A customer of ours fits out robotics rooms for technical colleges, and their next job is a practice warehouse laid out on the floor of a college lab. They want a small car with an arm on it. The students build it from a kit, program it and then fetch tokens with it. Figure on 50 kits a year. It's dry indoor use at room temperature, but expect knocks.

The site is fixed. Aisles are 200 mm wide, so there's no turning round, and it has to slide sideways into bays 340 mm long. The bridges leave 280 mm of height with the arm parked. It should follow tape on the floor, see a wall ahead and also take orders from a phone. Tokens weigh 20 g and are 20 mm wide, some square, some round. They stand behind a rail with their middles 70 mm above the floor, so it has to reach 120 mm past its own front edge. It must be able to swing a token to either side and set it down as upright as it was picked up. I'd like 0.4 m/s, a 90 minute lesson on one charge, and no more than 1.3 kg. The course is written for an Arduino Uno R3, and the lab has chargers for loose 18650 cells, so make it run on three of those, 11.1 V.

Parts and our own time should stay under about €150 a kit. We're a small 3D-printing shop: there's no money for moulds, and one person preps and packs everything, so whatever needs accuracy has to come out of a simple jig. Students get screwdrivers, small spanners, pliers and a glue gun. We can do the soldering before it ships.

# The design

**What the aisles and tokens ask for**

The aisle settles the drive. With the arm parked I expect a car about 303 x 175 mm, whose diagonal is 350 mm. A skid-steered car of that size can't turn in 200 mm. Four steered wheels would need four more servos. Mecanum wheels need only four plain motors, each with its own driver channel.

The arm has three load cases: lifting a 20 g token at full stretch, holding it there, and swinging it sideways. It needs a waist, a shoulder, an elbow and a claw. The claw must keep its attitude, or a token picked upright is set down leaning.

**Two decks and four wheels**

I stack two 256 x 150 mm decks 50 mm apart on six standoffs. Motors, converter and sonar go between them; arm, controller and cells go on top. Both decks are the same part, with every hole in it, so there is one drawing to cut. They are 3 mm acrylic, cut by laser. Aluminium of that thickness would add roughly 240 g for the pair and use up the mass margin. Acrylic cracks if it is overtightened; the deck screws still need washers and a torque limit found on scrap.

The motors are the cheap yellow 1:48 gear motors. Each stands on the lower deck between two T-shaped acrylic tabs, with two M3 screws through all three. The deck narrows to 102 mm between the wheels, which leaves 4.5 mm from its edge to the wheel's back plate.

A wheel carries ten rollers at 45°, with their middles 29.5 mm from the axle. A roller is 12.8 mm thick in the middle, so the rolling radius is 29.5 + 6.4 = 35.9 mm. It tapers to 10.6 mm at the ends, which keeps the axle's height steady to within 0.1 mm. Two printed plates hold the rollers on 2 mm steel pins. A knurl grips each pin in the back plate and its tip slips into the face, so students need pliers but no glue.

Behind its driver a motor gives 150 rpm free and 0.055 N·m at stall, of which 0.018 is usable for long. If drag is a tenth of the weight, each wheel needs about 1.1 x 9.81 x 0.1 x 0.036 / 4 = 0.010 N·m. Speed then falls to about 123 rpm, or 0.46 m/s.

**Keeping weight off the arm's end**

The obvious arm has a servo at every joint. A 9 g servo at the elbow adds 0.009 x 9.81 x 0.082 = 0.007 N·m at the shoulder, and there is none to spare. So both arm servos sit in the turret on one axis. One turns the 82 mm upper arm directly. The other turns a 35 mm crank, and a rod carries that motion to the forearm's 35 mm tail. Two more rods and a triangle at the elbow hold the claw at a constant 5° nose-up. That saves a wrist servo and returns a token to the attitude it was picked at. All three rods are the same part, 82 mm between eyes.

The claw with its servo is about 28 g, the token 20 g, and the forearm and linkage act like another 12 g at the elbow. With the upper arm level that is 0.060 x 9.81 x 0.082 = 0.048 N·m, and the arm's own weight brings it to nearly 0.06. An SG90 stalls at 0.15 N·m but should hold only 0.05 for long. A larger metal-geared servo would cure this; until the kit is costed I stay on four SG90s. The crank sees about 0.048 x 9.81 x 0.082 = 0.039 N·m, which is inside the rating.

At the waist the stretched arm tilts with about 0.12 N·m. I don't want that on a 4.8 mm plastic spline, so a 40 x 50 x 6 mm ball bearing carries weight and tilt. The servo's horn floats in a pocket and only drives.

In the claw a 15-tooth pinion drives a 19-tooth gear under one finger, and the fingers mesh with each other. At the servo's long-term torque the jaws squeeze with 0.05 x 19/15 / (2 x 0.043) = 0.74 N each. On rubber pads that holds a 0.2 N token. The jaws are toed in 12° so that they stand parallel on work 20 mm wide, and a V-notch takes the round tokens.

**Making fifty**

A €2,000 mould would put €40 on every kit in its first year, for one part. So the arm, wheels and mounts are filament-printed, nearly all in PLA, which is enough for a room. The wheel hubs are PETG. Printed holes are too loose or too tight for pivots, so the linkage eyes are reamed in jigs to 0.03 mm over a brass sleeve. The screw clamps the sleeve and the link turns on it; one pivot has a nylon pin instead. The roller pin seats are drilled in jigs too.

**Power and wires**

Three cells feed a switch, a 3.8 A resettable fuse and a connector. A converter makes a 5 V drive rail of 8 A. Eight motors and servos at 0.7 A each, all stalled, take 5.6 A; reversing every wheel as the servos start takes 8.1 A, within the converter's 12 A peak. The Uno makes its own logic supply, so USB can't feed a drive, and the switch cuts them all. Each drive outlet still needs its fuse and the lamp a resistor, on the shield and in the parts list. Driving takes about 1 A from the cells, so 2,200 mAh lasts about two hours.

The arm's leads hang in free loops that give the joints their slack; the claw's is also tied to two rods and the triangle. The sonar looks forward from between the decks, and a four-eye line board hangs under the rear, with its eyes 10 mm above the floor. A guard with two open wings would stop 15 mm short of the board's rear edge and leave it to be hit from behind. So the guard is a closed frame, 18 mm longer, that ends 3 mm behind the board.

**Putting it together**

Motors, converter, sensors and standoffs go on the lower deck first. Base, Uno and cell holder go on the upper deck, the leads come up through it, and it is screwed down. Then come the waist servo, bearing and turret, the arm from shoulder to elbow, and the claw, which is built aside. The finished wheels push onto the shafts, and the cells go in last. A worn roller has to be cut off before its pin can be pushed out through the back.

**Check against the brief**

- Aisle, 200 mm: met, 175 mm over the screw cups.
- Bay, 340 mm: met, 303 mm from the line board's guard to the claw tip.
- Bridge, 280 mm: met with the arm parked, about 251 mm over the claw's lead.
- Reach, 120 mm past the front with the jaws' middle at 70 mm: met. With the upper arm level and the forearm 47° down, the jaws are 82 + 56 + 58 = 196 mm from the waist, about 150 mm past the deck. The rail's height must be asked; the claw's underside is at about 54 mm.
- Swing: met, 90° to either side.
- Payload, 20 g: met for a lift; missed for a long hold at full stretch, where the shoulder needs nearly 0.06 N·m against 0.05. So the arm code we ship must stretch out only to pick up and set down, which takes seconds, and carry tokens with the upper arm raised; at 60° the torque halves to 0.03 N·m. The model doesn't include that code, so this limit is still to be built in.
- Upright tokens: kept so by the linkage's geometry; the tilt from play, 0.03 mm an eye and 0.08 at the nylon pin, is still to be worked out.
- Speed, 0.4 m/s: 0.46 calculated, to be tested on the lab's floor.
- 90 minutes: about two hours calculated, to be tested.
- Mass, 1.3 kg: met on an estimate of 1.05 kg, even if it comes out a tenth heavier.
- Tape, walls and phone: sonar, radio and line board with its four eyes are fitted; behaviour to be tested. The holes for the eyes' leads are to be checked against a sample before boards are ordered. The eyes also need resistors, which are still to be added to the board and the parts list. The HC-06 can't serve iPhones, so the customer must say which phones they use. The line board trails when the car drives arm first, so it must move to the front or its code be proved that way, and the sonar sees nothing to the sides.
- Student assembly: hand tools suffice; the time is to be tested with a class.
- Knocks: not shown; the parked claw's tip leads the deck by 22 mm and needs a bumper or a bump test.
- €150: not costed; parts and our time must be priced before release. Identical decks, printed parts without moulds, hobby servos and stock gear motors serve it.

Other weak spots: the jaws stop about 46 mm above the floor, so a token lying flat is out of reach, which the customer must rule on. Hard PLA rollers may slip on a polished floor; if they do, they need a softer filament. The motor shafts run in plain plastic and will wear, so their life must be tested. No servo has a brake, so with the power off only gear friction holds the arm; it needs a rest, which isn't in the model.

design.py (build123d, millimetres) builds the pieces and their assembly, and ends with product, the parts list, where each made piece names the folder of its shop programs. Its other words: bodies: what moves as one, the first standing still; joins: how the copies of a body hold; joints: a tree, each at 0 in the pose drawn; holds_by: the pair that keeps a setting, or hand, or load; loops: pins that close a linkage; couples: gears, screws, belts and cables; rolls: how it runs on the floor; cables: drawn only; order: each copy with the way it comes from, and how far; show: about six seconds of the product at work; along: threaded on before the wire is fixed; in_place: wound, tied or threaded where it sits; yearly: how many are made in a year; spec: the ratings, loads, sizes and flows of such a product; drives: what moves each axis; tools: tool points with their payload. Part 1 of 3:

FILE: design.py
"""Mecanum car with a four-servo parallelogram arm: acrylic decks, printed wheels and arm, an Arduino Uno."""
import math

from build123d import *


UP = (Align.CENTER, Align.CENTER, Align.MIN)
DOWN = (Align.CENTER, Align.CENTER, Align.MAX)
CORNERS = [(-1, -1), (1, -1), (1, 1), (-1, 1)]  # front near, rear near, rear far, front far
SIDES = (-1, 1)

# Fits
PLAY = 0.3  # between printed pieces that run on each other
PUSH = 0.2  # between printed pieces that are pushed together
LEAD_IN = 0.4
M3, M3_FREE, M3_RUN = 3, 3.4, 3.3
M4_RUN = 4.3
M2_FREE = 2.3
PILOT_SMALL, PILOT_LARGE = 1.6, 2.3  # for tapping screws 2 and 2.9
PILOT_M3 = 2.5  # for thread-forming screws M3
LAYER = 0.2

# Pivots: each screw is tightened on a brass sleeve, and the link turns on the sleeve in a reamed eye
HEAD_PLAY = 0.1  # between a link and the head of its screw, set by the sleeve's length
REAM = 0.03  # a reamer so much over the sleeve gives a running fit, so much under a press fit
SLEEVE_D, ELBOW_SLEEVE_D, SLEEVE_WALL = 4, 5, 0.45
ROD_SLEEVE_L, FINGER_SLEEVE_L, WRIST_SLEEVE_L, ELBOW_SLEEVE_L = 4, 6, 14, 17
EYE_D, ELBOW_EYE_D, FORK_EYE_D, SLEEVE_SEAT_D = SLEEVE_D + REAM, ELBOW_SLEEVE_D + REAM, ELBOW_SLEEVE_D - REAM, SLEEVE_D + PUSH / 2

# Mecanum wheel
WHEEL_X, WHEEL_Y, AXLE_Z = 59, 69.5, 35.9
WHEEL_HALF, WHEEL_PLATE = 14, 5
WHEEL_PHASES = (6, 102)
ROLLERS, ROLLER_CIRCLE, ROLLER_SLANT = 10, 29.5, 45
ROLLER_L, ROLLER_D, ROLLER_END_D, ROLLER_BORE = 24, 12.8, 10.6, 2.3  # this barrel gives the wheel a round outline
ROLLER_GAP = 0.6  # round the barrel in the plates' pockets, which it clears when the floor pushes it across its play on the pin
PIN_D, PIN_L, PIN_TIP, PIN_KNURL_D, PIN_KNURL_L = 2, 34, 16, 2.1, 5  # the tip lies so far from the roller's middle
BACK_SEAT, FACE_SEAT, FACE_SEAT_MOUTH = 2, 2.15, 3.2  # the knurl bites in the back; the tip slips into the face
STAR_TIP, STAR_VALLEY, STAR_LEAD, STAR_ROUND = 35.2, 31.2, 23, 2
BOSS_D, BOSS_END = 5.4, 15.5
WHEEL_CORE_D, WHEEL_SLOT_R, WHEEL_SLOT_ARC = 27, 20.5, 78
POST_CIRCLE, POST_D, POST_LEAD = 18.3, 7.4, 27
SPIGOT_D, SPIGOT_H = 5, 1.6  # on the back's posts: they centre and clock the face
SPIGOT_SLOT_L = 5.6  # radial slots in the face's posts guide the spigots by their flanks and leave the pitch circle free
WHEEL_EYE_D = 4.2
CUP_D, CUP_H, CUP_FLOOR, CUP_BORE = 10, 4, 1.6, 6.2
HUB_HEX, HUB_HALF, HUB_NOSE_D, HUB_SOCKET, HUB_WEB = 13, 8, 10, 7.6, 2

# TT gear motor
TT_W, TT_T, TT_FRONT, TT_BACK, TT_COLLAR, TT_CAN, TT_END = 22.5, 18.8, 11.3, 26.3, 38, 47, 52
TT_SHAFT, TT_FLAT, TT_OUT = 5.4, 3.7, 9
TT_HOLE_X, TT_HOLE_PITCH = 20.5, 17.5
TT_COLLAR_T, TT_CAN_D, TT_CAN_T, TT_STRAP_W, TT_STRAP_T, TT_HOOK_X = 17, 20.2, 15.1, 11, 0.8, 34
MOTOR_Y = 30.1  # inner face of the gearbox
SHAFT_END = MOTOR_Y + TT_T + TT_OUT - WHEEL_Y  # along the wheel's axis, from its middle

# Decks
SHEET = 3
DECK_HALF_L, DECK_HALF_W, DECK_WAIST = 128, 75, 51
DECK_BAY_X, DECK_HORN_X, DECK_SHOULDER, DECK_TAB_HALF = 96, 97.5, (118.5, 54), 18.5
STANDOFF_L, STANDOFF_AF, STANDOFF_THREAD = 50, 5.5, 8
LOWER_TOP = AXLE_Z - TT_W / 2
UPPER_TOP = LOWER_TOP + STANDOFF_L + SHEET
STANDOFFS = [(101.5 * i, 51.5 * j) for i, j in CORNERS] + [(0, 55 * j) for j in SIDES]
WIRE_HOLE, WIRE_HOLE_D = (7.5, 70.5), 4
END_SLOT, END_SLOT_W = ((102.5, 64), (112, 39)), 4
END_HOLES = [(110.5, 61), (116.5, 47)]
EDGE_HOLES_X, EDGE_HOLES_Y = [-11.5, 40, 57.5, 87.5], 45
ROUND_HOLE_X, ROUND_HOLE_D = 93, 18
CROSS_SLOT_X, CROSS_SLOT_L = 109, 42
VENTS, VENT_SIZE = [(90.5, 15.5), (90.5, 22.5), (90.5, 29.5), (57, 23.5)], (9, 3)
CABLE_SLOT, CABLE_SLOT_SIZE = (57, 37), (15, 5)  # long enough to pass the sonar lead's five-pin plug
TAB_W, TAB_HEAD_W, TAB_HEAD_H, TAB_H = 12, 18, 4, 25
TAB_X = WHEEL_X - TT_HOLE_X
TAB_Y = (MOTOR_Y - SHEET / 2, MOTOR_Y + TT_T + SHEET / 2)
NUT_RELIEF = (14, 10)  # lets a spanner onto the lower motor nut
WIRE_SLOT, WIRE_SLOT_SIZE = (26, -25.5), (12, 5)  # for the far motors' wires

# SG90 servo and its horn
SERVO_L, SERVO_W, SERVO_UP, SERVO_DOWN, SERVO_AXIS = 22.8, 12.2, 6.8, 17.9, 6.1
SERVO_EARS, SERVO_EAR_T, SERVO_HOLE_PITCH = 32.3, 2.5, 27.8
SERVO_COLLAR_D, SERVO_COLLAR_H, SERVO_GEAR_D = 11.6, 4, 5.6
SPLINE_D, SPLINE_ROOT_D, SPLINE_TEETH, SPLINE_H = 4.8, 4.3, 21, 3
HORN_HUB_D, HORN_H, HORN_T, HORN_WEB, HORN_REACH, HORN_ROOT_W, HORN_TIP_W = 7.2, 3.7, 1.5, 1.2, 18, 5.4, 3.4
SERVO_MID = SERVO_AXIS - SERVO_L / 2
SERVO_HOLES = [SERVO_MID + i * SERVO_HOLE_PITCH / 2 for i in SIDES]
SERVO_WINDOW = (SERVO_L + 0.5, SERVO_W + 0.5)
SPLINE_TOP = SERVO_UP + SERVO_COLLAR_H + SPLINE_H
HORN_TOP = SPLINE_TOP + HORN_WEB
SERVO_LEAD = (SERVO_AXIS, 0, 2 - SERVO_DOWN)
HORN_FLOOR = 2  # of a link, between the horn and its screw's head

# Base and turret
ARM_X = -81
DRUM_R, DRUM_H, DRUM_WALL, DRUM_FLOOR = 35, 32, 3, 2
RIM_GAP = 0.5  # between drum and turret, which never touch
RACE_BORE, RACE_D, RACE_W, RACE_RING = 40, 50, 6, 1.5  # ball bearing 6708
RACE_LUG_W, RACE_LUG_FLOOR, RACE_SCREW_CIRCLE = 16, 1.4, 27  # three lugs in the drum hold the outer ring
WAIST_FLANGE_T, WAIST_HUB_T, WAIST_HUB_BORE, WAIST_SKIRT_BORE = 2.2, 5.4, 21, 36.6
TURRET_SCREW_CIRCLE, TURRET_SCREW_ANGLE = 15, 60
HORN_FLOAT, HORN_SCREW_ROOM = 0.6, 4.6  # over the waist's horn, which drives the turret and carries nothing
PILLAR_OVER, PILLAR_EDGE, LEAD_WAY, SERVO_SIDESTEP = 1.5, 2.5, (4.6, 4.6), 4.6  # the waist servo goes down beside its seat, then across
FOOT_T, FOOT_BLEND, FOOT_R, LOBE_R, LOBE_CIRCLE, LOBE_HOLE_CIRCLE, LOBE_ANGLE = 4, 4, 36.5, 22.5, 29, 44, 110
BASE_SCREW_CIRCLE, BASE_SCREW_ANGLE, BASE_BOSS_D, BASE_BOSS_H = 23, 90, 7, 9  # a driver reaches these through the lower deck's like holes
BASE_PORT_ANGLE, BASE_PORT_Z, BASE_PORT = 40, 13, (9, 5)  # passes the servo's plug
DISC_R, DISC_T = 35.5, 4
CHEEK_HALF, CHEEK_H, CHEEK_CHAMFER, CHEEK_Y, CHEEK_T = 21.5, 39, 7.5, 18.5, 4
RIB_ROOT, RIB_OUT, RIB_EDGE = 14, 4, 1
SHOULDER_H = 25
BRACKET_R, BRACKET_FOOT, BRACKET_KNEE = 4.5, (11, 19), 10
WAIST_SERVO_H = DRUM_H + DISC_T - HORN_FLOOR - HORN_TOP
RACE_TOP = DRUM_H - WAIST_FLANGE_T
SIDE_SERVO_Y = CHEEK_Y + CHEEK_T + SERVO_EAR_T
HORN_Y = SIDE_SERVO_Y - HORN_TOP

LINK, CRANK, LEVEL, LEVER = 82, 35, 39, 20
SHOULDER_ANGLE, CRANK_ANGLE, LEVEL_ANGLE, LEVER_ANGLE, CLAW_TILT = 33, -28, 18, 112, 5
ARM_HALF, ARM_END_R, ARM_ROOT_H, ARM_TAPER_END, ARM_FORK = 6.6, 5.5, 9, 60, 65
ARM_WINDOWS = [(6.5, 10), (13.5, 31.5), (35, 46), (49.5, 61)]
ARM_BOSS_L = 17
FORK_RELIEF = [(66, -1), (57, -6), (66, -6)]  # passes the forearm's tail at full stretch
FOREARM_T, FOREARM_R, FOREARM_END_R, FOREARM_TAIL_R, FOREARM_RIM, FOREARM_GROOVE, FOREARM_LAND = 6, 6.5, 5, 6.3, 2.4, 2, 11
ROD_EYE_R, ROD_W, ROD_T, ROD_FLARE, ROD_GROOVE_W, ROD_GROOVE = 5.5, 7, 3.6, 13, 2.4, 0.4
CRANK_T, CRANK_R, CRANK_RECESS, CRANK_RECESS_W = 6, 7, (20, 30.5), 6.5
STUB_D, STUB_L = 6, 4.4
TRIANGLE_T, TRIANGLE_PAD_T, TRIANGLE_R, TRIANGLE_TAIL_R = 3, 6.2, 6.5, 5.7
TRIANGLE_BELLY = [(11.6, 2.7), (23, 7.2)]
TRIANGLE_RECESS = [(-16, -4), (-3, 10), (6, 19.5), (24.5, 16.8), (24.5, -10), (-16, -10)]
LEVER_R, LEVER_BOSS_R, LEVER_BOSS_T = 5.5, 6, 8.2
STUD_HEAD_D, STUD_HEAD_T, STUD_D, STUD_L = 9, 1, 3.95, 12
CLIP_BORE, CLIP_D, CLIP_T, CLIP_MOUTH = 3.2, 7, 0.6, 2.8  # DIN 6799
FORK_Y = FOREARM_T / 2 + PLAY
TRIANGLE_Y = ARM_HALF + PLAY + TRIANGLE_T  # far face of triangle and wrist lever
ROD_Y = TRIANGLE_Y + PLAY  # near face of the two levelling rods
BRACKET_Y = ROD_Y + ROD_T + PLAY
CRANK_Y = FORK_Y + ROD_T + PLAY  # inner face of the crank
STUD_GRIP = TRIANGLE_PAD_T + PLAY + ROD_T + HEAD_PLAY

# Claw, from the wrist pin
CLAW_TOP, CLAW_T, CLAW_HALF, CLAW_NOSE, CLAW_NOSE_HALF, CLAW_CHEEK, CLAW_HIP = -10.3, 5, 13.5, -50, 6, -42.5, -11
EAR_R, EAR_T, EAR_CHAMFER, HEEL_TOP, HEEL_SCREW = 6, 7, 3.5, -6.5, (-1, -11)  # the ear is thickened to take two diameters of thread
HEEL_HOLE, SPOT_FACE_D, SPOT_FACE = 8.4, 6.2, 0.4
CLAW_SERVO_X = -33.5
MODULE, BACKLASH, PINION_TEETH, GEAR_TEETH, FINGER_TEETH = 1.25, 0.15, 15, 19, 15
FINGER_T, FINGER_HUB_R, FINGER_INNER, FINGER_KNEE, FINGER_TIP = 3, 5, 7, -38, -63.5
JAW_L, JAW_T, JAW_H, JAW_COVE = 12.5, 2.8, 6, 2.5
JAW_TOE, JAW_LAND, JAW_NOTCH, JAW_PAD_T = 12, 2.5, 1.2, 1  # the jaws meet at their tips, stand parallel on work 20 wide and take rounds in a V
GEAR_T, GEAR_HUB_R, GEAR_TAIL, PINION_T = 6.2, 7, (13, 5), 3.6
GEAR_DROP, PINION_DROP = 0.6, 0.7  # their teeth lie so far under the fingers, which swing in over them
PINION_PEG_D, PINION_PEG_H, PINION_PEG_CIRCLE, PINION_PEG_TOOTH = 2.2, 2.4, 8.2, 11
PEG_D, PEG_H, PEG_AT = 3.4, 2.4, (-6, -0.8)
FINGER_Y = MODULE * FINGER_TEETH / 2
GEAR_CENTRES = MODULE * (PINION_TEETH + GEAR_TEETH) / 2
MESH_ANGLE = math.degrees(math.asin(FINGER_Y / GEAR_CENTRES))
FINGER_X = CLAW_SERVO_X + GEAR_CENTRES * math.cos(math.radians(MESH_ANGLE))
FINGER_Z = CLAW_TOP - CLAW_T - PLAY - FINGER_T
FINGER_HEAD_Z = CLAW_TOP - SPOT_FACE + HEAD_PLAY
CLAW_HORN_ANGLE = 218

# Boards; a header is (pins, x, y, angle) on its board
PCB, PITCH, PIN_SIDE, PIN_HOLE, PIN_OUT, PIN_TAIL = 1.6, 2.54, 0.64, 1, 6, 3
PLUG_H, SOCKET_H, SPACER_H, SPACER_D = 14, 8.5, 3, 6
KEYED, KEY_PIN = (5, 7), 2  # headers of these lengths lack that pin and their plugs are blanked there, so they fit one way only
TERMINAL_PITCH, TERMINAL_FRONT, TERMINAL_BACK, TERMINAL_H, TERMINAL_HOLE, TERMINAL_MOUTH = 5, 4, 3.6, 10, 1.3, 3
UNO_AT, UNO_ANGLE = (-16.5, 34), -104
UNO_OUTLINE = [(0, 0), (66, 0), (66, 2.5), (68.6, 5.1), (68.6, 37.8), (66, 40.4), (66, 51.8), (64.5, 53.3), (0, 53.3)]  # Arduino Uno R3
UNO_HOLES = [(13.97, 2.54), (66.04, 7.62), (66.04, 35.56)]  # Arduino Uno R3
UNO_SOCKETS = {"high": (10, 30.23, 50.8, 0), "low": (8, 54.61, 50.8, 0), "power": (8, 36.83, 2.54, 0), "analog": (6, 57.15, 2.54, 0)}  # Arduino Uno R3
UNO_JACK, JACK_PIN_D, JACK_DEPTH = (-1.9, 7.6, PCB + 6.5), 2.1, 9  # barrel jack 5.5 x 2.1
JACK_PLUG_D, JACK_GRIP_D, JACK_GRIP_L = 5.5, 9, 18
SHIELD_OUTLINE = [(16, -1.5), (75, -1.5), (75, 2.5), (77.5, 5), (77.5, 38), (75, 40.5), (75, 55), (16, 55)]
SHIELD_HOLE, SHIELD_HOLE_D = (73.5, 35.5), 3.2
SHIELD_TERMINAL = (23, 11, -90)
SHIELD_HEADERS = {"waist": (3, 21, 41, 90), "shoulder": (3, 25, 41, 90), "elbow": (3, 29, 41, 90), "claw": (3, 33, 41, 90),
                  "motors": (8, 53, 34.5, 0), "line": (7, 45, 44, 0), "motor supply": (4, 61, 44, 0), "sonar": (5, 49, 24, 0),
                  "radio": (5, 25, 28, 0), "lamp": (2, 36, 28, 0)}
DRIVER_AT, DRIVER_ANGLE, DRIVER_SIZE, DRIVER_HOLES, DRIVER_HOLE_D = (49.5, -22.6), -3.5, (38, 50), (30, 44), 3
DRIVER_TERMINAL, DRIVER_POLES, DRIVER_HEADER = (-12, 0, -90), 8, (12, 14.5, 0, 90)
DRIVER_CHIPS, CHIP_SIZE = [(1.5, y) for y in (-13.5, -4.5, 4.5, 13.5)], (3.9, 4.9, 1.6)  # SO-8
DRIVER_PAD, HOLDER_PAD, CONVERTER_PAD = (20, 44, 3), (18, 70, 1), (28, 38, 1)  # double-sided foam tape
LINE_X, LINE_HALF, LINE_CHAMFER, LINE_SCREW = (105.5, 150.5), 41, 4, (114.5, 28)
LINE_HEADER = (7, CROSS_SLOT_X, 0, 90)
LINE_EYE_X, LINE_EYES, EYE_PEG_D, EYE_PEG_PITCH = 144.5, [-33, -11, 11, 33], 2.5, 3.8  # TCRT5000
EYE_SIZE, EYE_LEADS, EYE_LEAD_SIDE = (5.8, 10.2, 7), [(i * PITCH / 2, j * PITCH) for i, j in CORNERS], 0.5
GUARD_T, GUARD_BAR, GUARD_REAR, GUARD_HALF, GUARD_WING = 3, (111, 119), (148.5, 153.5), 46, 7  # the rear bar clears the eyes and ends behind the board
CONVERTER_SIZE, CONVERTER_LEAD_PITCH = (32, 43, 8), 6
SONAR_X, SONAR_DEPTH, SONAR_HALF, SONAR_LIFT, SONAR_H, SONAR_WALL, SONAR_FOOT, SONAR_SCREW_Y = -124, 20, 25, 5.5, 38, 2, 12, 8
SONAR_CAN_D, SONAR_CAN_L, SONAR_CAN_PITCH, SONAR_PCB, SONAR_HOLES, SONAR_Z = 16, 12, 26, (45, 20), (41, 16), 18  # HC-SR04
SONAR_STRIP, SONAR_PIN_Z, SONAR_PLUG_WAY = 2, 5.4, (5, 12)  # its right-angle header points up, to a notch in the housing's roof
RADIO_AT, RADIO_ANGLE, RADIO_SIZE = (59, 27), 43, (27, 15, 4)
LAMP_AT, LAMP_ANGLE, LAMP_SOCKET, LAMP_PLUG, LAMP_LEGS = (126, -10), 86, (18, 6, 5), (10, 9, 5), 12

# Cells
HOLDER_X, HOLDER_L, HOLDER_W, HOLDER_H, HOLDER_WALL, HOLDER_SIDE = 112, 77, 61, 21, 1.5, 1.1
CELL_D, CELL_L, CELL_PITCH, CONTACT_T, CONTACT_NOSE = 18.4, 68, 20, 0.4, 0.7  # 18650 cells with protection boards
HOLDER_LIP, HOLDER_LIP_X = (24, 2.6, 1.4), 23  # lips that the cells snap under
CELL_ROWS = [(-CELL_PITCH, 1), (0, -1), (CELL_PITCH, 1)]  # place and the way of the plus pole
CELL_Z = HOLDER_WALL + CELL_D / 2
SWITCH_Y, SWITCH_SIZE, SWITCH_TAG_PITCH, SWITCH_TRAVEL = 31, (8, 12, 8), 9, 1.5
FUSE_SIZE, FUSE_L, FUSE_DROP = (1, 7, 14), 24, 37  # on the back of the holder
STAY_W, STAY_H, STAY_FOOT, STAY_HEAD, STAY_SCREW = 18, 57, 8.5, 7, (115.8, 5)  # the bracket behind the holder
HOLDER_SCREW_D, HOLDER_SCREW_HEAD, HOLDER_SCREW_L, HOLDER_PILOT = 2.5, 5, 8, 2
HOLDER_SCREW_Y, HOLDER_SCREW_SUNK = 13.3, 0.3  # the heads lie under the floor's face, clear of the cells
XT30_W, XT30_T, XT30_WALL, XT30_PITCH, XT30_SOCKET_L, XT30_NOSE, XT30_PLUG_L = 10.2, 5.2, 0.7, 5, 6, 5, 11  # XT30 battery connector
XT30_Y, XT30_DROP = 16.5, 39  # on the back of the holder
HOLDER_LEAD = (2.5 - HOLDER_L / 2, CELL_PITCH)  # where the minus lead leaves the floor

# Cable ties: the section that each one is drawn round
TIE_W, TIE_T, TIE_HEAD = 2.5, 0.8, (4.6, 4.6, 3.6)
ROD_TIE_AT, LEVEL_TIE_AT, TRIANGLE_TIE_AT, TRIANGLE_TIE_SPAN = 53, 18, 27.5, (6.6, 19.9)
TIE_GROOVE_W, TIE_GROOVE_FAR, TIE_GROOVE_NEAR = 3, 1, 0.4  # sink the triangle's tie clear of the rod and the forearm
RIBBON_TIE_AT, RIBBON_TIE_SLOPE = (41, -26, 139), 42
COUPLING_AT, COUPLING_SLOPE, COUPLING_L = (-1, -33, 137), 34, 24  # joins two of the sonar's wires to their extensions
WIRE = 1.2


def polar(r, angle, start=(0, 0)):
    return (start[0] + r * math.cos(math.radians(angle)), start[1] + r * math.sin(math.radians(angle)))


def pin_row(pins, x, y, angle, pitch=PITCH):
    return [polar((k - (pins - 1) / 2) * pitch, angle, (x, y)) for k in range(pins)]


def live_pins(pins):
    return [p for n, p in enumerate(pin_row(pins, 0, 0, 0), 1) if pins not in KEYED or n != KEY_PIN]


def on_board(x, y, angle, z=PCB):
    return Pos(x, y, z) * Rot(0, 0, angle)


def facing(origin, z_dir, x_dir=None):
    return Plane(origin=origin, x_dir=x_dir, z_dir=z_dir).location


def in_arm(point, y, angle=0):
    """A link's place: its sketch lies in the arm's plane at y, and it is extruded toward -y."""
    return Pos(point[0], y, point[1]) * Rot(90, 0, 0) * Rot(0, 0, angle)


SHOULDER = (ARM_X, UPPER_TOP + DRUM_H + DISC_T + SHOULDER_H)
ELBOW = polar(LINK, SHOULDER_ANGLE, SHOULDER)
WRIST = polar(-LINK, CRANK_ANGLE, ELBOW)
CRANK_PIN, TAIL_PIN = polar(CRANK, CRANK_ANGLE, SHOULDER), polar(CRANK, CRANK_ANGLE, ELBOW)
BRACKET_PIN, LEVEL_PIN = polar(LEVEL, LEVEL_ANGLE, SHOULDER), polar(LEVEL, LEVEL_ANGLE, ELBOW)
STUD_PIN, LEVER_PIN = polar(LEVER, LEVER_ANGLE, ELBOW), polar(LEVER, LEVER_ANGLE, WRIST)
UNO = on_board(*UNO_AT, UNO_ANGLE, UPPER_TOP + SPACER_H)
UNO_SCREWS = [tuple((UNO * Pos(x, y)).position)[:2] for x, y in UNO_HOLES]
BASE_SCREWS = [polar(BASE_SCREW_CIRCLE, BASE_SCREW_ANGLE + 120 * k) for k in range(3)]
RACE_SCREWS = [polar(RACE_SCREW_CIRCLE, 120 * k) for k in range(3)]
TURRET_SCREWS = [polar(TURRET_SCREW_CIRCLE, TURRET_SCREW_ANGLE + 120 * k) for k in range(3)]
STAY_SCREWS = [(STAY_SCREW[0], j * STAY_SCREW[1]) for j in SIDES]


# Sketches that several pieces share

def tapered(a, ra, b, rb):
    """Two circles and the band between their tangents."""
    way = math.degrees(math.atan2(b[1] - a[1], b[0] - a[0]))
    side = math.degrees(math.acos((ra - rb) / math.dist(a, b)))
    with BuildSketch() as sketch:
        with BuildLine():
            ThreePointArc(polar(ra, way + side, a), polar(-ra, way, a), polar(ra, way - side, a))
            Line(polar(ra, way - side, a), polar(rb, way - side, b))
            ThreePointArc(polar(rb, way - side, b), polar(rb, way, b), polar(rb, way + side, b))
            Line(polar(rb, way + side, b), polar(ra, way + side, a))
        make_face()
    return sketch.sketch


def outline(points):
    """A polygon through points in either order."""
    area = sum(a[0] * b[1] - a[1] * b[0] for a, b in zip(points, points[1:] + points[:1]))
    with BuildSketch() as sketch:
        Polygon(*(points if area > 0 else points[::-1]), align=None)
    return sketch.sketch


def horn_outline(play=0):
    arm = tapered((0, 0), HORN_ROOT_W / 2 + play, (HORN_REACH - HORN_TIP_W / 2, 0), HORN_TIP_W / 2 + play)
    with BuildSketch() as sketch:
        Circle(HORN_HUB_D / 2 + play)
        add(arm)
    return sketch.sketch


def spline_outline():
    return outline([polar((SPLINE_ROOT_D if k % 2 else SPLINE_D) / 2, 180 * k / SPLINE_TEETH) for k in range(2 * SPLINE_TEETH)])


def gear_outline(teeth, first, count):
    """Involute teeth of 20 degrees, the first one at that angle: a whole wheel, or a sector closed through the centre."""
    pitch_r = MODULE * teeth / 2
    base_r, root_r, tip_r = pitch_r * math.cos(math.radians(20)), pitch_r - 1.25 * MODULE, pitch_r + MODULE
    involute = lambda r: math.sqrt((r / base_r) ** 2 - 1) - math.acos(base_r / r)
    half = lambda r: math.degrees((math.pi * MODULE / 2 - BACKLASH) / (2 * pitch_r) + involute(pitch_r) - involute(max(r, base_r)))
    step = 360 / teeth
    with BuildSketch() as sketch:
        with BuildLine():
            for k in range(count):
                at = lambda r, side: polar(r, first + k * step + side * half(r))
                for side in SIDES:
                    Line(polar(root_r, first + (k + side / 2) * step), at(root_r, side))
                    Line(at(root_r, side), at(base_r, side))
                    ThreePointArc(at(base_r, side), at(pitch_r, side), at(tip_r, side))
                ThreePointArc(at(tip_r, -1), at(tip_r, 0), at(tip_r, 1))
            if count < teeth:
                Polyline(polar(root_r, first - step / 2), (0, 0), polar(root_r, first + (count - 0.5) * step))
        make_face()
    return sketch.sketch


# Chassis

def deck_outline():
    with BuildSketch() as sketch:
        with BuildLine():
            nose = ThreePointArc((DECK_SHOULDER[0], -DECK_SHOULDER[1]), (DECK_HALF_L, 0), DECK_SHOULDER)
            TangentArc(DECK_SHOULDER, (DECK_HORN_X, DECK_HALF_W), tangent=nose % 1)
            TangentArc((DECK_SHOULDER[0], -DECK_SHOULDER[1]), (DECK_HORN_X, -DECK_HALF_W), tangent=-(nose % 0))
            for j in SIDES:
                Polyline((DECK_HORN_X, j * DECK_HALF_W), (DECK_BAY_X, j * DECK_WAIST), (DECK_TAB_HALF, j * DECK_WAIST), (DECK_TAB_HALF, j * DECK_HALF_W), (0, j * DECK_HALF_W))
            Line((0, -DECK_HALF_W), (0, DECK_HALF_W))
        make_face()
        mirror(about=Plane.YZ)
        fillet([v for v in sketch.vertices() if abs(v.X) > 1 and abs(abs(v.Y) - DECK_SHOULDER[1]) > 0.1], SHEET / 2)
    return sketch.sketch


def make_deck():
    edge = deck_outline()
    four = lambda *points: [(i * x, j * y) for x, y in points for i, j in CORNERS]
    with BuildPart() as deck:
        with BuildSketch():
            add(edge)
            with Locations(*four(*[(TAB_X, y) for y in TAB_Y])):  # slots and edge notches for the motor tabs
                Rectangle(TAB_W + PLAY, SHEET + PLAY, mode=Mode.SUBTRACT)
            with Locations(*four((TAB_X, TAB_Y[0] - NUT_RELIEF[1] / 2))):
                RectangleRounded(*NUT_RELIEF, 1, mode=Mode.SUBTRACT)
            with Locations(WIRE_SLOT):
                SlotOverall(*WIRE_SLOT_SIZE, rotation=90, mode=Mode.SUBTRACT)
            with Locations(*STANDOFFS, *four(LINE_SCREW), *UNO_SCREWS, *STAY_SCREWS, *[(ARM_X + x, y) for x, y in BASE_SCREWS]):
                Circle(M3_FREE / 2, mode=Mode.SUBTRACT)
            with Locations(*four(*END_HOLES), *[(x, j * EDGE_HOLES_Y) for x in EDGE_HOLES_X for j in SIDES]):
                Circle(M3 / 2, mode=Mode.SUBTRACT)
            with Locations(*four(WIRE_HOLE)):
                Circle(WIRE_HOLE_D / 2, mode=Mode.SUBTRACT)
            with Locations(*four(*VENTS)):
                SlotOverall(*VENT_SIZE, mode=Mode.SUBTRACT)
            with Locations(*four(CABLE_SLOT)):
                SlotOverall(*CABLE_SLOT_SIZE, mode=Mode.SUBTRACT)
            for a, b in zip(four(END_SLOT[0]), four(END_SLOT[1])):
                SlotCenterPoint(((a[0] + b[0]) / 2, (a[1] + b[1]) / 2), b, END_SLOT_W, mode=Mode.SUBTRACT)
            with Locations((-ROUND_HOLE_X, 0), (ROUND_HOLE_X, 0)):
                Circle(ROUND_HOLE_D / 2, mode=Mode.SUBTRACT)
            with Locations((-CROSS_SLOT_X, 0), (CROSS_SLOT_X, 0)):
                SlotOverall(CROSS_SLOT_L, M3_FREE, rotation=90, mode=Mode.SUBTRACT)
        extrude(amount=SHEET)
    return deck.part


def make_motor_tab():
    """A T whose head bears under the deck; y = 0 is the deck's top."""
    with BuildPart() as tab:
        with BuildSketch() as sketch:
            with Locations((0, -SHEET)):
                Rectangle(TAB_W, TAB_H + SHEET, align=(Align.CENTER, Align.MIN))
                Rectangle(TAB_HEAD_W, TAB_HEAD_H, align=(Align.CENTER, Align.MAX))
            levels = sketch.vertices().group_by(Axis.Y)
            fillet(levels[0] + levels[-1], SHEET / 2)
            with Locations(*[(0, (TT_W + j * TT_HOLE_PITCH) / 2) for j in SIDES]):
                Circle(M3_FREE / 2, mode=Mode.SUBTRACT)
        extrude(amount=SHEET)
    return tab.part


# Wheels: the axle is z, the outside is +z; hand is 1 for rollers on a right-hand helix

def roller_places(hand):
    return [Rot(0, 0, 360 / ROLLERS * k) * Pos(ROLLER_CIRCLE, 0, 0) * Rot(-hand * ROLLER_SLANT, 0, 0) for k in range(ROLLERS)]


def post_angles(hand):
    return [hand * POST_LEAD + 120 * k for k in range(3)]


def barrel_outline(play=0, gap=0, sides=(1,)):
    """The roller's section about y, grown by play at its ends and by gap round it: the half on +x, or the whole."""
    half, end, middle = ROLLER_L / 2 + play, ROLLER_END_D / 2 + gap, ROLLER_D / 2 + gap
    with BuildSketch() as sketch:
        with BuildLine():
            for i in sides:
                ThreePointArc((i * end, -half), (i * middle, 0), (i * end, half))
                Polyline((i * end, half), (0, half))
                Polyline((i * end, -half), (0, -half))
            if len(sides) == 1:
                Line((0, -half), (0, half))
        make_face()
    return sketch.sketch


def make_roller():
    section = barrel_outline()
    with BuildPart() as roller:
        with BuildSketch(Plane.XZ):
            add(section)
        revolve(axis=Axis.Z)
        chamfer(roller.edges().filter_by(GeomType.CIRCLE).filter_by(Plane.XY), LEAD_IN)
        Hole(ROLLER_BORE / 2)
    return roller.part


def roller_room():
    """What a roller needs to turn, and to be laid in from the rim."""
    half, whole = barrel_outline(PLAY, ROLLER_GAP), barrel_outline(PLAY, ROLLER_GAP, SIDES)
    with BuildPart() as room:
        with BuildSketch(Plane.YZ):
            add(half)
        revolve(axis=Axis.Z, revolution_arc=180)
        with BuildSketch(Plane.YZ):
            add(whole)
        extrude(amount=ROLLER_D)
    return room.part


def wheel_plate(hand, side):
    """The star plate on that side of the rollers, with its half of the core and of the three posts."""
    step, first = 360 / ROLLERS, side * hand * STAR_LEAD
    outer = Plane.XY.offset(side * WHEEL_HALF)
    places, room = roller_places(hand), roller_room()
    with BuildPart() as boss:
        with Locations(Pos(0, 0, side * (ROLLER_L / 2 + PLAY)) * Rot(90 - 90 * side, 0, 0)):
            Cylinder(BOSS_D / 2, BOSS_END - ROLLER_L / 2 - PLAY if side > 0 else ROLLER_L / 2, align=UP)
        if side > 0:
            with Locations((0, 0, BOSS_END)):
                Sphere(BOSS_D / 2, arc_size1=0, align=UP)
    with BuildPart() as plate:
        with BuildSketch(outer) as star:
            with BuildLine():
                for k in range(ROLLERS):
                    ThreePointArc(polar(STAR_TIP, first + k * step), polar(STAR_VALLEY, first + (k + 0.5) * step), polar(STAR_TIP, first + (k + 1) * step))
            make_face()
            fillet(star.vertices(), STAR_ROUND)
        extrude(amount=-side * WHEEL_PLATE)
        with Locations(*places):
            add(boss.part)
        Cylinder(STAR_TIP - 0.5, 2 * WHEEL_HALF, mode=Mode.INTERSECT)
        with Locations(*places):
            add(room, mode=Mode.SUBTRACT)
        with BuildSketch(outer) as slots:
            for angle in post_angles(hand):
                ends = [angle + 60 + i * WHEEL_SLOT_ARC / 2 for i in (-1, 0, 1)]
                with BuildLine():
                    inner = ThreePointArc(*[polar(WHEEL_CORE_D / 2, a) for a in ends])
                    rim = ThreePointArc(*[polar(WHEEL_SLOT_R, a) for a in ends])
                    Line(inner @ 0, rim @ 0)
                    Line(inner @ 1, rim @ 1)
                make_face()
            fillet([v for v in slots.vertices() if math.hypot(v.X, v.Y) > POST_CIRCLE], STAR_ROUND)
        extrude(amount=-side * WHEEL_PLATE, mode=Mode.SUBTRACT)
        with BuildSketch(outer):
            Circle(WHEEL_CORE_D / 2)
            for angle in post_angles(hand):
                SlotCenterPoint(polar(POST_CIRCLE / 2, angle), polar(POST_CIRCLE, angle), POST_D)
        extrude(amount=-side * WHEEL_HALF)
        with BuildSketch():  # the hub's hexagon drives both plates
            RegularPolygon((HUB_HEX + PUSH) / 2, 6, major_radius=False)
        extrude(amount=side * (HUB_HALF + PUSH), mode=Mode.SUBTRACT)
        chamfer(plate.faces().filter_by(Plane.XY).sort_by(Axis.Z)[0 if side > 0 else -1].inner_wires()[0].edges(), LEAD_IN)
        with BuildSketch():
            with PolarLocations(POST_CIRCLE, 3, start_angle=hand * POST_LEAD):
                if side > 0:
                    SlotOverall(SPIGOT_SLOT_L, SPIGOT_D + PUSH)
                else:
                    Circle(SPIGOT_D / 2)
        if side > 0:
            extrude(amount=SPIGOT_H + LEAD_IN, mode=Mode.SUBTRACT)
        else:
            extrude(amount=SPIGOT_H)
            chamfer(plate.edges().group_by(Axis.Z)[-1], LEAD_IN)
        Hole((WHEEL_EYE_D if side > 0 else HUB_NOSE_D + PUSH) / 2)
        with Locations(*[polar(POST_CIRCLE, angle) for angle in post_angles(hand)]):
            Hole((M3_RUN if side > 0 else PILOT_LARGE) / 2)
        with Locations(*[place * Pos(0, 0, side * (ROLLER_L / 2 + PLAY)) * Rot(90 + 90 * side, 0, 0) for place in places]):  # blind in the face, through the back
            if side > 0:
                Cylinder(FACE_SEAT / 2, PIN_TIP - ROLLER_L / 2 - PLAY, align=DOWN, mode=Mode.SUBTRACT)
                Cone(FACE_SEAT / 2, FACE_SEAT_MOUTH / 2, (FACE_SEAT_MOUTH - FACE_SEAT) / 2, align=DOWN, mode=Mode.SUBTRACT)
            else:
                Cylinder(BACK_SEAT / 2, ROLLER_L, align=DOWN, mode=Mode.SUBTRACT)
    return plate.part


def make_wheel_face_right():
    return wheel_plate(1, 1)


def make_wheel_face_left():
    return wheel_plate(-1, 1)


def make_wheel_back_right():
    return wheel_plate(1, -1)


def make_wheel_back_left():
    return wheel_plate(-1, -1)


def make_wheel_hub():
    nose = SHAFT_END - HUB_SOCKET
    with BuildPart() as hub:
        with BuildSketch():
            RegularPolygon(HUB_HEX / 2, 6, major_radius=False)
        extrude(amount=HUB_HALF, both=True)
        Cylinder(HUB_NOSE_D / 2, -nose, align=DOWN)
        with BuildSketch(Plane.XY.offset(nose)):  # fits the TT motor's flatted shaft
            Circle((TT_SHAFT + PUSH) / 2)
            Rectangle(TT_FLAT + PUSH, HUB_NOSE_D, mode=Mode.INTERSECT)
        extrude(amount=HUB_SOCKET, mode=Mode.SUBTRACT)
        ends = hub.faces().sort_by(Axis.Z)
        chamfer(ends[0].edges() + ends[-1].edges(), LEAD_IN)
        with Locations((0, 0, HUB_HALF)):
            CounterBoreHole(M2_FREE / 2, WHEEL_EYE_D / 2, HUB_HALF - SHAFT_END - HUB_WEB)
    return hub.part


def make_screw_cup():
    with BuildPart() as cup:
        Cylinder(CUP_D / 2, CUP_H, align=UP)
        with Locations((0, 0, CUP_H)):
            CounterBoreHole(M3_RUN / 2, CUP_BORE / 2, CUP_H - CUP_FLOOR)
        chamfer(cup.faces().sort_by(Axis.Z)[-1].edges(), LEAD_IN)
    return cup.part


# Arm

def make_base():
    inner, rim = DRUM_R - DRUM_WALL, DRUM_H - RIM_GAP
    seat, ledge, floor = (RACE_D + PUSH / 2) / 2, RACE_D / 2 - RACE_RING + PLAY, RACE_TOP - RACE_W
    with BuildPart() as lugs:  # they carry the bearing's outer ring
        with BuildSketch(Plane.XZ):
            add(outline([(DRUM_R - 1, RACE_TOP), (seat + LEAD_IN, RACE_TOP), (seat, RACE_TOP - LEAD_IN), (seat, floor), (ledge, floor),
                         (ledge, floor - RACE_LUG_FLOOR), (DRUM_R - 1, floor - RACE_LUG_FLOOR - (DRUM_R - 1 - ledge))]))
        revolve(axis=Axis.Z)
        with BuildSketch():
            with PolarLocations(RACE_SCREW_CIRCLE, 3):
                Rectangle(DRUM_R, RACE_LUG_W)
        extrude(amount=DRUM_H, mode=Mode.INTERSECT)
    way_y, way_z = LEAD_WAY[0] / 2, LEAD_WAY[1]
    lead_way = outline([(-way_y, 0), (SERVO_W, 0), (SERVO_W, DRUM_H), (PILLAR_EDGE, DRUM_H), (PILLAR_EDGE, way_z + way_y + PILLAR_EDGE), (-way_y, way_z)])
    with BuildPart() as base:
        with BuildSketch(Plane.XZ):
            with BuildLine():
                Polyline((DRUM_R + FOOT_BLEND, FOOT_T), (2 * DRUM_R, FOOT_T), (2 * DRUM_R, 0), (0, 0), (0, DRUM_FLOOR), (inner, DRUM_FLOOR),
                         (inner, rim), (DRUM_R, rim), (DRUM_R, FOOT_T + FOOT_BLEND))
                TangentArc((DRUM_R, FOOT_T + FOOT_BLEND), (DRUM_R + FOOT_BLEND, FOOT_T), tangent=(0, -1))
            make_face()
        revolve(axis=Axis.Z)
        with BuildSketch() as foot:
            Circle(FOOT_R)
            with PolarLocations(LOBE_CIRCLE, 3, LOBE_ANGLE):
                Circle(LOBE_R)
            fillet([v for v in foot.vertices() if abs(math.hypot(v.X, v.Y) - FOOT_R) < 0.01], LOBE_R)
        extrude(amount=2 * DRUM_H, mode=Mode.INTERSECT)
        with PolarLocations(LOBE_HOLE_CIRCLE, 3, LOBE_ANGLE):
            Hole(M4_RUN / 2)
        with Locations(*BASE_SCREWS):
            Cylinder(BASE_BOSS_D / 2, BASE_BOSS_H, align=UP)
            Hole(PILOT_LARGE / 2)
        with Locations((SERVO_MID, 0)):  # two pillars carry the SG90's ears
            Box(SERVO_EARS + 2 * PILLAR_OVER, SERVO_W, WAIST_SERVO_H, align=UP)
        with Locations((SERVO_MID, SERVO_SIDESTEP / 2)):
            Box(SERVO_WINDOW[0], SERVO_WINDOW[1] + SERVO_SIDESTEP, WAIST_SERVO_H, align=UP, mode=Mode.SUBTRACT)
        with BuildSketch(Plane.YZ.offset(SERVO_AXIS)):  # the servo's lead passes down beside this pillar and in under it
            add(lead_way)
        extrude(amount=2 * LEAD_WAY[0], mode=Mode.SUBTRACT)
        with Locations(*[(x, 0, WAIST_SERVO_H) for x in SERVO_HOLES]):
            Hole(PILOT_SMALL / 2, 6)
        add(lugs.part)
        with Locations(*[(x, y, RACE_TOP) for x, y in RACE_SCREWS]):
            Hole(PILOT_SMALL / 2, 7.6)
        with Locations(Rot(0, 0, BASE_PORT_ANGLE) * Pos(DRUM_R - DRUM_WALL / 2, 0, BASE_PORT_Z)):
            Box(2 * DRUM_WALL, *BASE_PORT, mode=Mode.SUBTRACT)
    return base.part


def make_waist_hub():
    """Sits in the bearing's inner ring, over the waist servo; z = 0 is the turret's underside."""
    with BuildPart() as hub:
        Cylinder(RACE_BORE / 2 + RACE_RING - PUSH, WAIST_FLANGE_T, align=DOWN)
        Cylinder((RACE_BORE - PUSH) / 2, WAIST_FLANGE_T + RACE_W, align=DOWN)
        chamfer(hub.edges().group_by(Axis.Z)[0], LEAD_IN)
        with Locations((0, 0, -WAIST_HUB_T)):  # clears the servo's case
            Cylinder(WAIST_SKIRT_BORE / 2, RACE_W, align=DOWN, mode=Mode.SUBTRACT)
        Hole(WAIST_HUB_BORE / 2)
        with Locations(*TURRET_SCREWS):
            Hole(PILOT_SMALL / 2)
    return hub.part


def make_turret():
    top, axis, seat = DISC_T + CHEEK_H, DISC_T + SHOULDER_H, DISC_T - HORN_FLOOR + HORN_FLOAT
    pin = polar(LEVEL, LEVEL_ANGLE, (0, axis))
    cheek = outline([(i * x, z) for i in SIDES for x, z in [(CHEEK_HALF, DISC_T), (CHEEK_HALF, top - CHEEK_CHAMFER), (CHEEK_HALF - CHEEK_CHAMFER, top)][::i]])
    face, flank = CHEEK_Y + CHEEK_T, SERVO_WINDOW[1] / 2
    ribs = [outline([(i * flank, j * face), (i * RIB_ROOT, j * face), (i * (flank + RIB_EDGE), j * (face + RIB_OUT)), (i * flank, j * (face + RIB_OUT))]) for i, j in CORNERS]
    bracket = outline([(BRACKET_FOOT[0], DISC_T), (BRACKET_FOOT[1], DISC_T), (BRACKET_FOOT[1], DISC_T + BRACKET_KNEE), polar(BRACKET_R, -42, pin), polar(BRACKET_R, 125, pin), (BRACKET_FOOT[0], axis)])
    pocket = horn_outline(PUSH / 2)
    with BuildPart() as turret:
        Cylinder(DISC_R, DISC_T, align=UP)
        with BuildSketch():  # the SG90 horn centres and drives it
            add(pocket)
        extrude(amount=seat, mode=Mode.SUBTRACT)
        for layers, length in ((1, HORN_HUB_D + PUSH), (2, HORN_SCREW_ROOM + 0.1)):  # two steps let the seat's roof be bridged round the hole
            Box(HORN_SCREW_ROOM + 0.1, length, seat + layers * LAYER, align=UP, mode=Mode.SUBTRACT)
        Hole(HORN_SCREW_ROOM / 2)
        with Locations(*TURRET_SCREWS):
            Hole(M2_FREE / 2)
        with BuildSketch(Plane.XZ.offset(CHEEK_Y), Plane.XZ.offset(-face)):
            add(cheek)
        extrude(amount=CHEEK_T)
        with BuildSketch(Plane.XY.offset(DISC_T)):
            add(ribs)
        extrude(amount=CHEEK_H)
        with BuildSketch(Plane.XZ.offset(-face)):  # holds the levelling rod
            add(bracket)
            with Locations(pin):
                Circle(BRACKET_R)
        extrude(amount=face - BRACKET_Y)
        with BuildSketch(Plane.XZ):
            with Locations((0, axis + SERVO_MID)):  # SG90 windows and ear screws
                Rectangle(*SERVO_WINDOW[::-1])
            with Locations(*[(0, axis + x) for x in SERVO_HOLES]):
                Circle(PILOT_SMALL / 2)
            with Locations(pin):
                Circle(PILOT_M3 / 2)
        extrude(amount=face, both=True, mode=Mode.SUBTRACT)
    return turret.part


def make_upper_arm():
    root = ((ARM_ROOT_H - ARM_END_R) / 2, (ARM_ROOT_H + ARM_END_R) / 2)  # height of the root's centre, and its radius
    boss_y = CRANK_Y + CRANK_T
    boss, pocket, relief = tapered((0, 0), ARM_END_R, (ARM_BOSS_L, 0), ARM_END_R), horn_outline(PUSH / 2), outline(FORK_RELIEF)
    with BuildPart() as arm:
        with BuildSketch():
            with BuildLine():
                ThreePointArc((0, ARM_ROOT_H), (-root[1], root[0]), (0, -ARM_END_R))
                Line((0, -ARM_END_R), (LINK, -ARM_END_R))
                ThreePointArc((LINK, -ARM_END_R), (LINK + ARM_END_R, 0), (LINK, ARM_END_R))
                Polyline((LINK, ARM_END_R), (ARM_TAPER_END, ARM_END_R), (0, ARM_ROOT_H))
            make_face()
        extrude(amount=ARM_HALF, both=True)
        with BuildSketch(Plane.XY.offset(-ARM_HALF)):
            add(boss)
        extrude(amount=ARM_HALF - boss_y)
        with BuildSketch(Plane.XZ):
            for start, end in ARM_WINDOWS + [(ARM_FORK, LINK + 2 * ARM_END_R)]:
                with Locations(((start + end) / 2, 0)):
                    RectangleRounded(end - start, 2 * FORK_Y, 1)
        extrude(amount=2 * ARM_ROOT_H, both=True, mode=Mode.SUBTRACT)
        with BuildSketch():
            add(relief)
        extrude(amount=FORK_Y, both=True, mode=Mode.SUBTRACT)
        with BuildSketch(Plane.XY.offset(-HORN_Y)):  # seat of the SG90 horn
            add(pocket)
        extrude(amount=-CRANK_T, mode=Mode.SUBTRACT)
        with Locations((0, 0, ARM_HALF)):  # bearing for the crank's stub, and way to the horn screw
            CounterBoreHole(M2_FREE / 2, (STUB_D + PLAY) / 2, ARM_HALF + HORN_Y - HORN_FLOOR)
            CounterSinkHole(STUB_D / 2, (STUB_D + PLAY) / 2 + LEAD_IN, STUB_L, 90)
        with Locations((LINK, 0)):
            Hole(FORK_EYE_D / 2)
        with Locations((LINK, 0, ARM_HALF)):  # lead-in for the sleeve
            Cone(FORK_EYE_D / 2, FORK_EYE_D / 2 + PLAY, PLAY, align=DOWN, mode=Mode.SUBTRACT)
    return arm.part


def make_crank():
    plate, pocket = tapered((0, 0), CRANK_R, (CRANK, 0), ROD_EYE_R), horn_outline(PUSH / 2)
    with BuildPart() as crank:
        with BuildSketch():
            add(plate)
        extrude(amount=CRANK_T)
        Cylinder(STUB_D / 2 + 2, CRANK_Y - ARM_HALF - PLAY, align=DOWN)
        Cylinder(STUB_D / 2, CRANK_Y - ARM_HALF + STUB_L, align=DOWN)
        chamfer(crank.faces().sort_by(Axis.Z)[0].edges(), LEAD_IN)
        with BuildSketch(Plane.XY.offset(HORN_Y - CRANK_Y)):  # the SG90 horn is glued in, and is captive between servo and upper arm
            add(pocket)
            with Locations((sum(CRANK_RECESS) / 2, 0)):
                RectangleRounded(CRANK_RECESS[1] - CRANK_RECESS[0], CRANK_RECESS_W, 1)
        extrude(amount=CRANK_T, mode=Mode.SUBTRACT)
        with Locations((CRANK, 0)):
            Hole(PILOT_M3 / 2)
    return crank.part


def make_forearm():
    ends = ((LINK, FOREARM_END_R), (-CRANK, FOREARM_TAIL_R))
    bars = [tapered((0, 0), FOREARM_R, (x, 0), r) for x, r in ends]
    grooves = [tapered((math.copysign(FOREARM_LAND, x), 0), FOREARM_R - FOREARM_RIM, (x - math.copysign(FOREARM_LAND - 2, x), 0), r - FOREARM_RIM) for x, r in ends]
    with BuildPart() as forearm:
        with BuildSketch():
            add(bars)
        extrude(amount=FOREARM_T)
        with BuildSketch(Plane.XY.offset(FOREARM_T)):
            add(grooves)
        extrude(amount=-FOREARM_GROOVE, mode=Mode.SUBTRACT)
        fillet(forearm.edges().group_by(Axis.Z)[2], FOREARM_GROOVE - 0.5)
        for x, d in ((0, ELBOW_EYE_D), (LINK, EYE_D), (-CRANK, PILOT_M3)):
            with Locations((x, 0)):
                Hole(d / 2)
    return forearm.part

def make_rod():
    flares = [tapered((x, 0), ROD_EYE_R, (abs(x - ROD_FLARE), 0), ROD_W / 2 - 0.1) for x in (0, LINK)]
    with BuildPart() as rod:
        with BuildSketch():
            with Locations((LINK / 2, 0)):
                Rectangle(LINK, ROD_W)
            add(flares)
        extrude(amount=ROD_T)
        with BuildSketch(Plane.XY.offset(ROD_T)):
            with Locations((LINK / 2, 0)):
                SlotOverall(LINK - ROD_FLARE, ROD_GROOVE_W)
        extrude(amount=-ROD_GROOVE, mode=Mode.SUBTRACT)
        with Locations((0, 0), (LINK, 0)):
            Hole(EYE_D / 2)
    return rod.part


def make_triangle():
    nose, tail = polar(LEVER, LEVER_ANGLE), polar(LEVEL, LEVEL_ANGLE)
    edges = [tapered((0, 0), TRIANGLE_R, nose, TRIANGLE_R), tapered(nose, TRIANGLE_R, tail, TRIANGLE_TAIL_R)]
    recess = outline(TRIANGLE_RECESS)
    with BuildPart() as triangle:
        with BuildSketch():
            with BuildLine():
                Spline(polar(TRIANGLE_R, -45), *TRIANGLE_BELLY, polar(TRIANGLE_TAIL_R - 1, -100, tail))
                Polyline(polar(TRIANGLE_TAIL_R - 1, -100, tail), tail, nose, (0, 0), polar(TRIANGLE_R, -45))
            make_face()
            add(edges)
        extrude(amount=TRIANGLE_PAD_T)
        with BuildSketch(Plane.XY.offset(TRIANGLE_T)):  # clears the upper arm's fork
            add(recess)
        extrude(amount=TRIANGLE_PAD_T, mode=Mode.SUBTRACT)
        for z, depth in ((0, TIE_GROOVE_FAR), (TRIANGLE_PAD_T, TIE_GROOVE_NEAR)):
            with Locations((TRIANGLE_TIE_AT, 0, z)):
                Box(TIE_GROOVE_W, 2 * LEVEL, 2 * depth, mode=Mode.SUBTRACT)
        Hole(ELBOW_EYE_D / 2)
        with Locations(nose):
            Hole(EYE_D / 2)
        with Locations(tail):
            Hole(PILOT_M3 / 2)
    return triangle.part


def make_wrist_lever():
    eye, bottom = polar(LEVER, LEVER_ANGLE + CLAW_TILT), CLAW_TOP - CLAW_T
    bar = tapered((0, 0), LEVER_R, eye, LEVER_BOSS_R)
    foot = outline([(-LEVER_R, 0), (-LEVER_R, bottom), (LEVER_R - EAR_CHAMFER, bottom), (LEVER_R, bottom + EAR_CHAMFER), (LEVER_R, 0)])
    with BuildPart() as lever:
        with BuildSketch():
            add([bar, foot])
        extrude(amount=TRIANGLE_Y - FORK_Y)
        with Locations(eye):
            Cylinder(LEVER_BOSS_R, LEVER_BOSS_T, align=UP)
        fillet(lever.faces().sort_by(Axis.Z)[-1].edges(), 1)
        with Locations(eye):
            Hole(PILOT_M3 / 2)
        Hole(EYE_D / 2)
        with Locations(HEEL_SCREW):
            Hole(M3_RUN / 2)
    return lever.part


def make_claw_plate():
    bottom, near = CLAW_TOP - CLAW_T, FORK_Y + EAR_T
    plan = outline([(x, j * y) for j in SIDES for x, y in [(-LEVER_R, near + 2), (CLAW_HIP, CLAW_HALF), (CLAW_CHEEK, CLAW_HALF), (CLAW_NOSE, CLAW_NOSE_HALF)][::j]])
    foot = [(-EAR_R, bottom), (EAR_R - EAR_CHAMFER, bottom), (EAR_R, bottom + EAR_CHAMFER)]
    ear, heel = outline(foot + [(EAR_R, 0), (-EAR_R, 0)]), outline(foot + [(EAR_R, CLAW_TOP), (HEEL_SCREW[0], HEEL_TOP), (-EAR_R, HEEL_TOP)])
    with BuildPart() as claw:
        with BuildSketch(Plane.XY.offset(bottom)):
            add(plan)
            with Locations((CLAW_SERVO_X - SERVO_MID, 0)):  # SG90 window and ear screws
                Rectangle(*SERVO_WINDOW, mode=Mode.SUBTRACT)
            with Locations(*[(CLAW_SERVO_X - x, 0) for x in SERVO_HOLES]):
                Circle(PILOT_SMALL / 2, mode=Mode.SUBTRACT)
        extrude(amount=CLAW_T)
        with Locations(*[(FINGER_X, j * FINGER_Y, CLAW_TOP) for j in SIDES]):
            CounterBoreHole(EYE_D / 2, SPOT_FACE_D / 2, SPOT_FACE)
        with BuildSketch(Plane.XZ.offset(FORK_Y)):
            add(ear)
            Circle(EAR_R)
            Circle(PILOT_M3 / 2, mode=Mode.SUBTRACT)
        extrude(amount=EAR_T)
        with Locations(facing((0, -FORK_Y, 0), (0, 1, 0))):  # seat of the wrist's sleeve
            Hole(SLEEVE_SEAT_D / 2, WRIST_SLEEVE_L - TRIANGLE_Y - FORK_Y)
        with BuildSketch(Plane.XZ):  # the wrist lever is screwed to this heel
            add(heel)
        extrude(amount=FORK_Y, both=True)
        with Locations(facing((HEEL_SCREW[0], FORK_Y, HEEL_SCREW[1]), (0, 1, 0))):
            Hole(PILOT_M3 / 2, HEEL_HOLE)
    return claw.part


def jaw_line(back, notch=JAW_NOTCH):
    """From the tip of the shut far jaw to its heel, so far behind the face of its pad."""
    steps = [(0, 0), (JAW_LAND, 0), (JAW_L / 2, notch), (JAW_L - JAW_LAND, 0), (JAW_L, 0)] if notch else [(0, 0), (JAW_L, 0)]
    return [(FINGER_TIP + x, back + y + x * math.tan(math.radians(JAW_TOE))) for x, y in steps]


def make_jaw_pad():
    section = outline(jaw_line(0) + jaw_line(JAW_PAD_T)[::-1])
    with BuildPart() as pad:
        with BuildSketch():
            add(section)
        extrude(amount=(FINGER_T + JAW_H) / 2, both=True)
    return pad.part


def finger(side):
    """The finger on that side of the claw, about its pivot; its toothed heel meshes with the other finger's."""
    at = lambda x, y: (x - FINGER_X, side * (y - FINGER_Y))
    step, outer = 360 / FINGER_TEETH, FINGER_Y + FINGER_HUB_R
    teeth = gear_outline(FINGER_TEETH, 90 - 4 * step, 6) if side < 0 else gear_outline(FINGER_TEETH, -90 - 1.5 * step, 6)
    face, back = [at(*p) for p in jaw_line(JAW_PAD_T)], [at(*p) for p in jaw_line(JAW_PAD_T + JAW_T, 0)]
    jaw, along = outline(face + back[::-1]), Vector(back[1]) - Vector(back[0])
    with BuildSketch() as plan:
        with BuildLine():
            Polyline(at(FINGER_KNEE, outer), at(FINGER_X, outer), at(FINGER_X, FINGER_INNER), at(FINGER_KNEE, FINGER_INNER))
            TangentArc(at(FINGER_KNEE, FINGER_INNER), face[-1], tangent=(-1, 0))
            Polyline(*face[::-1], back[0])
            TangentArc(at(FINGER_KNEE, outer), back[0], tangent=(-1, 0))
        make_face()
    with BuildPart() as cove:  # blends the jaw into the finger
        with BuildSketch(Plane.YZ.offset(back[0][0])):
            with Locations((back[0][1] + side * JAW_COVE / 2, FINGER_T + JAW_COVE / 2)):
                Rectangle(JAW_COVE, JAW_COVE)
            with Locations((back[0][1] + side * JAW_COVE, FINGER_T + JAW_COVE)):
                Circle(JAW_COVE, mode=Mode.SUBTRACT)
        extrude(amount=along.length, dir=along.normalized())
        extrude(plan.sketch, FINGER_T + JAW_H, dir=(0, 0, 1), mode=Mode.INTERSECT)
    with BuildPart() as part:
        with BuildSketch():
            add(plan.sketch)
            Circle(FINGER_HUB_R)
            add(teeth)
        extrude(amount=FINGER_T, dir=(0, 0, 1))
        with BuildSketch(Plane.XY.offset(FINGER_T)):
            add(jaw)
        extrude(amount=JAW_H)
        add(cove.part)
        with Locations((0, 0, FINGER_T)):  # seat of its sleeve
            CounterBoreHole(M3_RUN / 2, SLEEVE_SEAT_D / 2, FINGER_Z + FINGER_T + FINGER_SLEEVE_L - FINGER_HEAD_Z)
        if side < 0:
            with Locations(PEG_AT):
                Hole((PEG_D + PUSH) / 2)
    return part.part


def make_near_finger():
    return finger(-1)


def make_far_finger():
    return finger(1)


def make_finger_gear():
    step = 360 / GEAR_TEETH
    teeth = gear_outline(GEAR_TEETH, 180 - MESH_ANGLE - 3 * step, 6)
    with BuildPart() as gear:
        with BuildSketch():
            Circle(GEAR_HUB_R)
            with Locations((GEAR_TAIL[0] / 2, 0)):
                RectangleRounded(*GEAR_TAIL, 1)
        extrude(amount=-GEAR_T)
        with BuildSketch(Plane.XY.offset(-GEAR_DROP)):  # the teeth pass under the far finger and the servo's case
            add(teeth)
        extrude(amount=GEAR_DROP - GEAR_T)
        with Locations((*PEG_AT, -GEAR_DROP)):  # drives the finger
            Cylinder(PEG_D / 2, GEAR_DROP + PEG_H, align=UP)
        chamfer(gear.faces().sort_by(Axis.Z)[-1].edges(), LEAD_IN)
        Hole(PILOT_M3 / 2)
    return gear.part


def make_pinion():
    first = 180 / PINION_TEETH - MESH_ANGLE
    teeth, slot = gear_outline(PINION_TEETH, first, PINION_TEETH), horn_outline(PUSH / 2)
    horn_face = CLAW_TOP + SERVO_EAR_T - HORN_TOP + HORN_T - (FINGER_Z - PINION_DROP)
    with BuildPart() as pinion:
        with BuildSketch():
            add(teeth)
        extrude(amount=-PINION_T)
        with BuildSketch(Plane.XY.offset(horn_face)):  # the arm of the SG90 horn lies in this slot, its hub is glued in
            with Locations(Rot(0, 0, CLAW_HORN_ANGLE)):
                add(slot)
        extrude(amount=-PINION_T, mode=Mode.SUBTRACT)
        with Locations((*polar(PINION_PEG_CIRCLE, first + PINION_PEG_TOOTH * 360 / PINION_TEETH), -PINION_T)):  # marks how it meshes
            Cylinder(PINION_PEG_D / 2, PINION_PEG_H, align=DOWN)
        Hole((HORN_HUB_D + PUSH) / 2)
    return pinion.part


# Sensor mounts and boards

def make_sonar_housing():
    """Open to the rear; x = 0 is its front, z = 0 the deck."""
    middle = (SONAR_LIFT + SONAR_H) / 2
    with BuildPart() as housing:
        with BuildSketch(Plane.YZ):
            with Locations((0, middle)):
                RectangleRounded(2 * SONAR_HALF, SONAR_H - SONAR_LIFT, 1)
            Rectangle(2 * SONAR_FOOT, SONAR_LIFT, align=(Align.CENTER, Align.MIN))
        extrude(amount=SONAR_DEPTH)
        with BuildSketch(Plane.YZ.offset(SONAR_WALL)):
            with Locations((0, middle)):
                Rectangle(2 * (SONAR_HALF - SONAR_WALL), SONAR_H - SONAR_LIFT - 2 * SONAR_WALL)
        extrude(amount=SONAR_DEPTH, mode=Mode.SUBTRACT)
        with BuildSketch(Plane.YZ):  # posts for the HC-SR04's holes
            with Locations(*[(j * (SONAR_HOLES[0] / 2 + 1), SONAR_Z + j * SONAR_HOLES[1] / 2) for j in SIDES]):
                Rectangle(7, 5)
        extrude(amount=SONAR_CAN_L)
        with BuildSketch(Plane.YZ):
            with Locations(*[(j * SONAR_CAN_PITCH / 2, SONAR_Z) for j in SIDES]):
                Circle(SONAR_CAN_D / 2 + PUSH)
        extrude(amount=SONAR_CAN_L, mode=Mode.SUBTRACT)
        with Locations(*[facing((SONAR_CAN_L, j * SONAR_HOLES[0] / 2, SONAR_Z + j * SONAR_HOLES[1] / 2), (1, 0, 0)) for j in SIDES]):
            Hole(PILOT_SMALL / 2, 6)
        with Locations((SONAR_DEPTH, 0, SONAR_H)):
            Box(*SONAR_PLUG_WAY, SONAR_WALL, align=(Align.MAX, Align.CENTER, Align.MAX), mode=Mode.SUBTRACT)
        with Locations(*[(-CROSS_SLOT_X - SONAR_X, j * SONAR_SCREW_Y, 0) for j in SIDES]):
            Cylinder(PILOT_LARGE / 2, SONAR_LIFT + SONAR_WALL, align=UP, mode=Mode.SUBTRACT)
    return housing.part
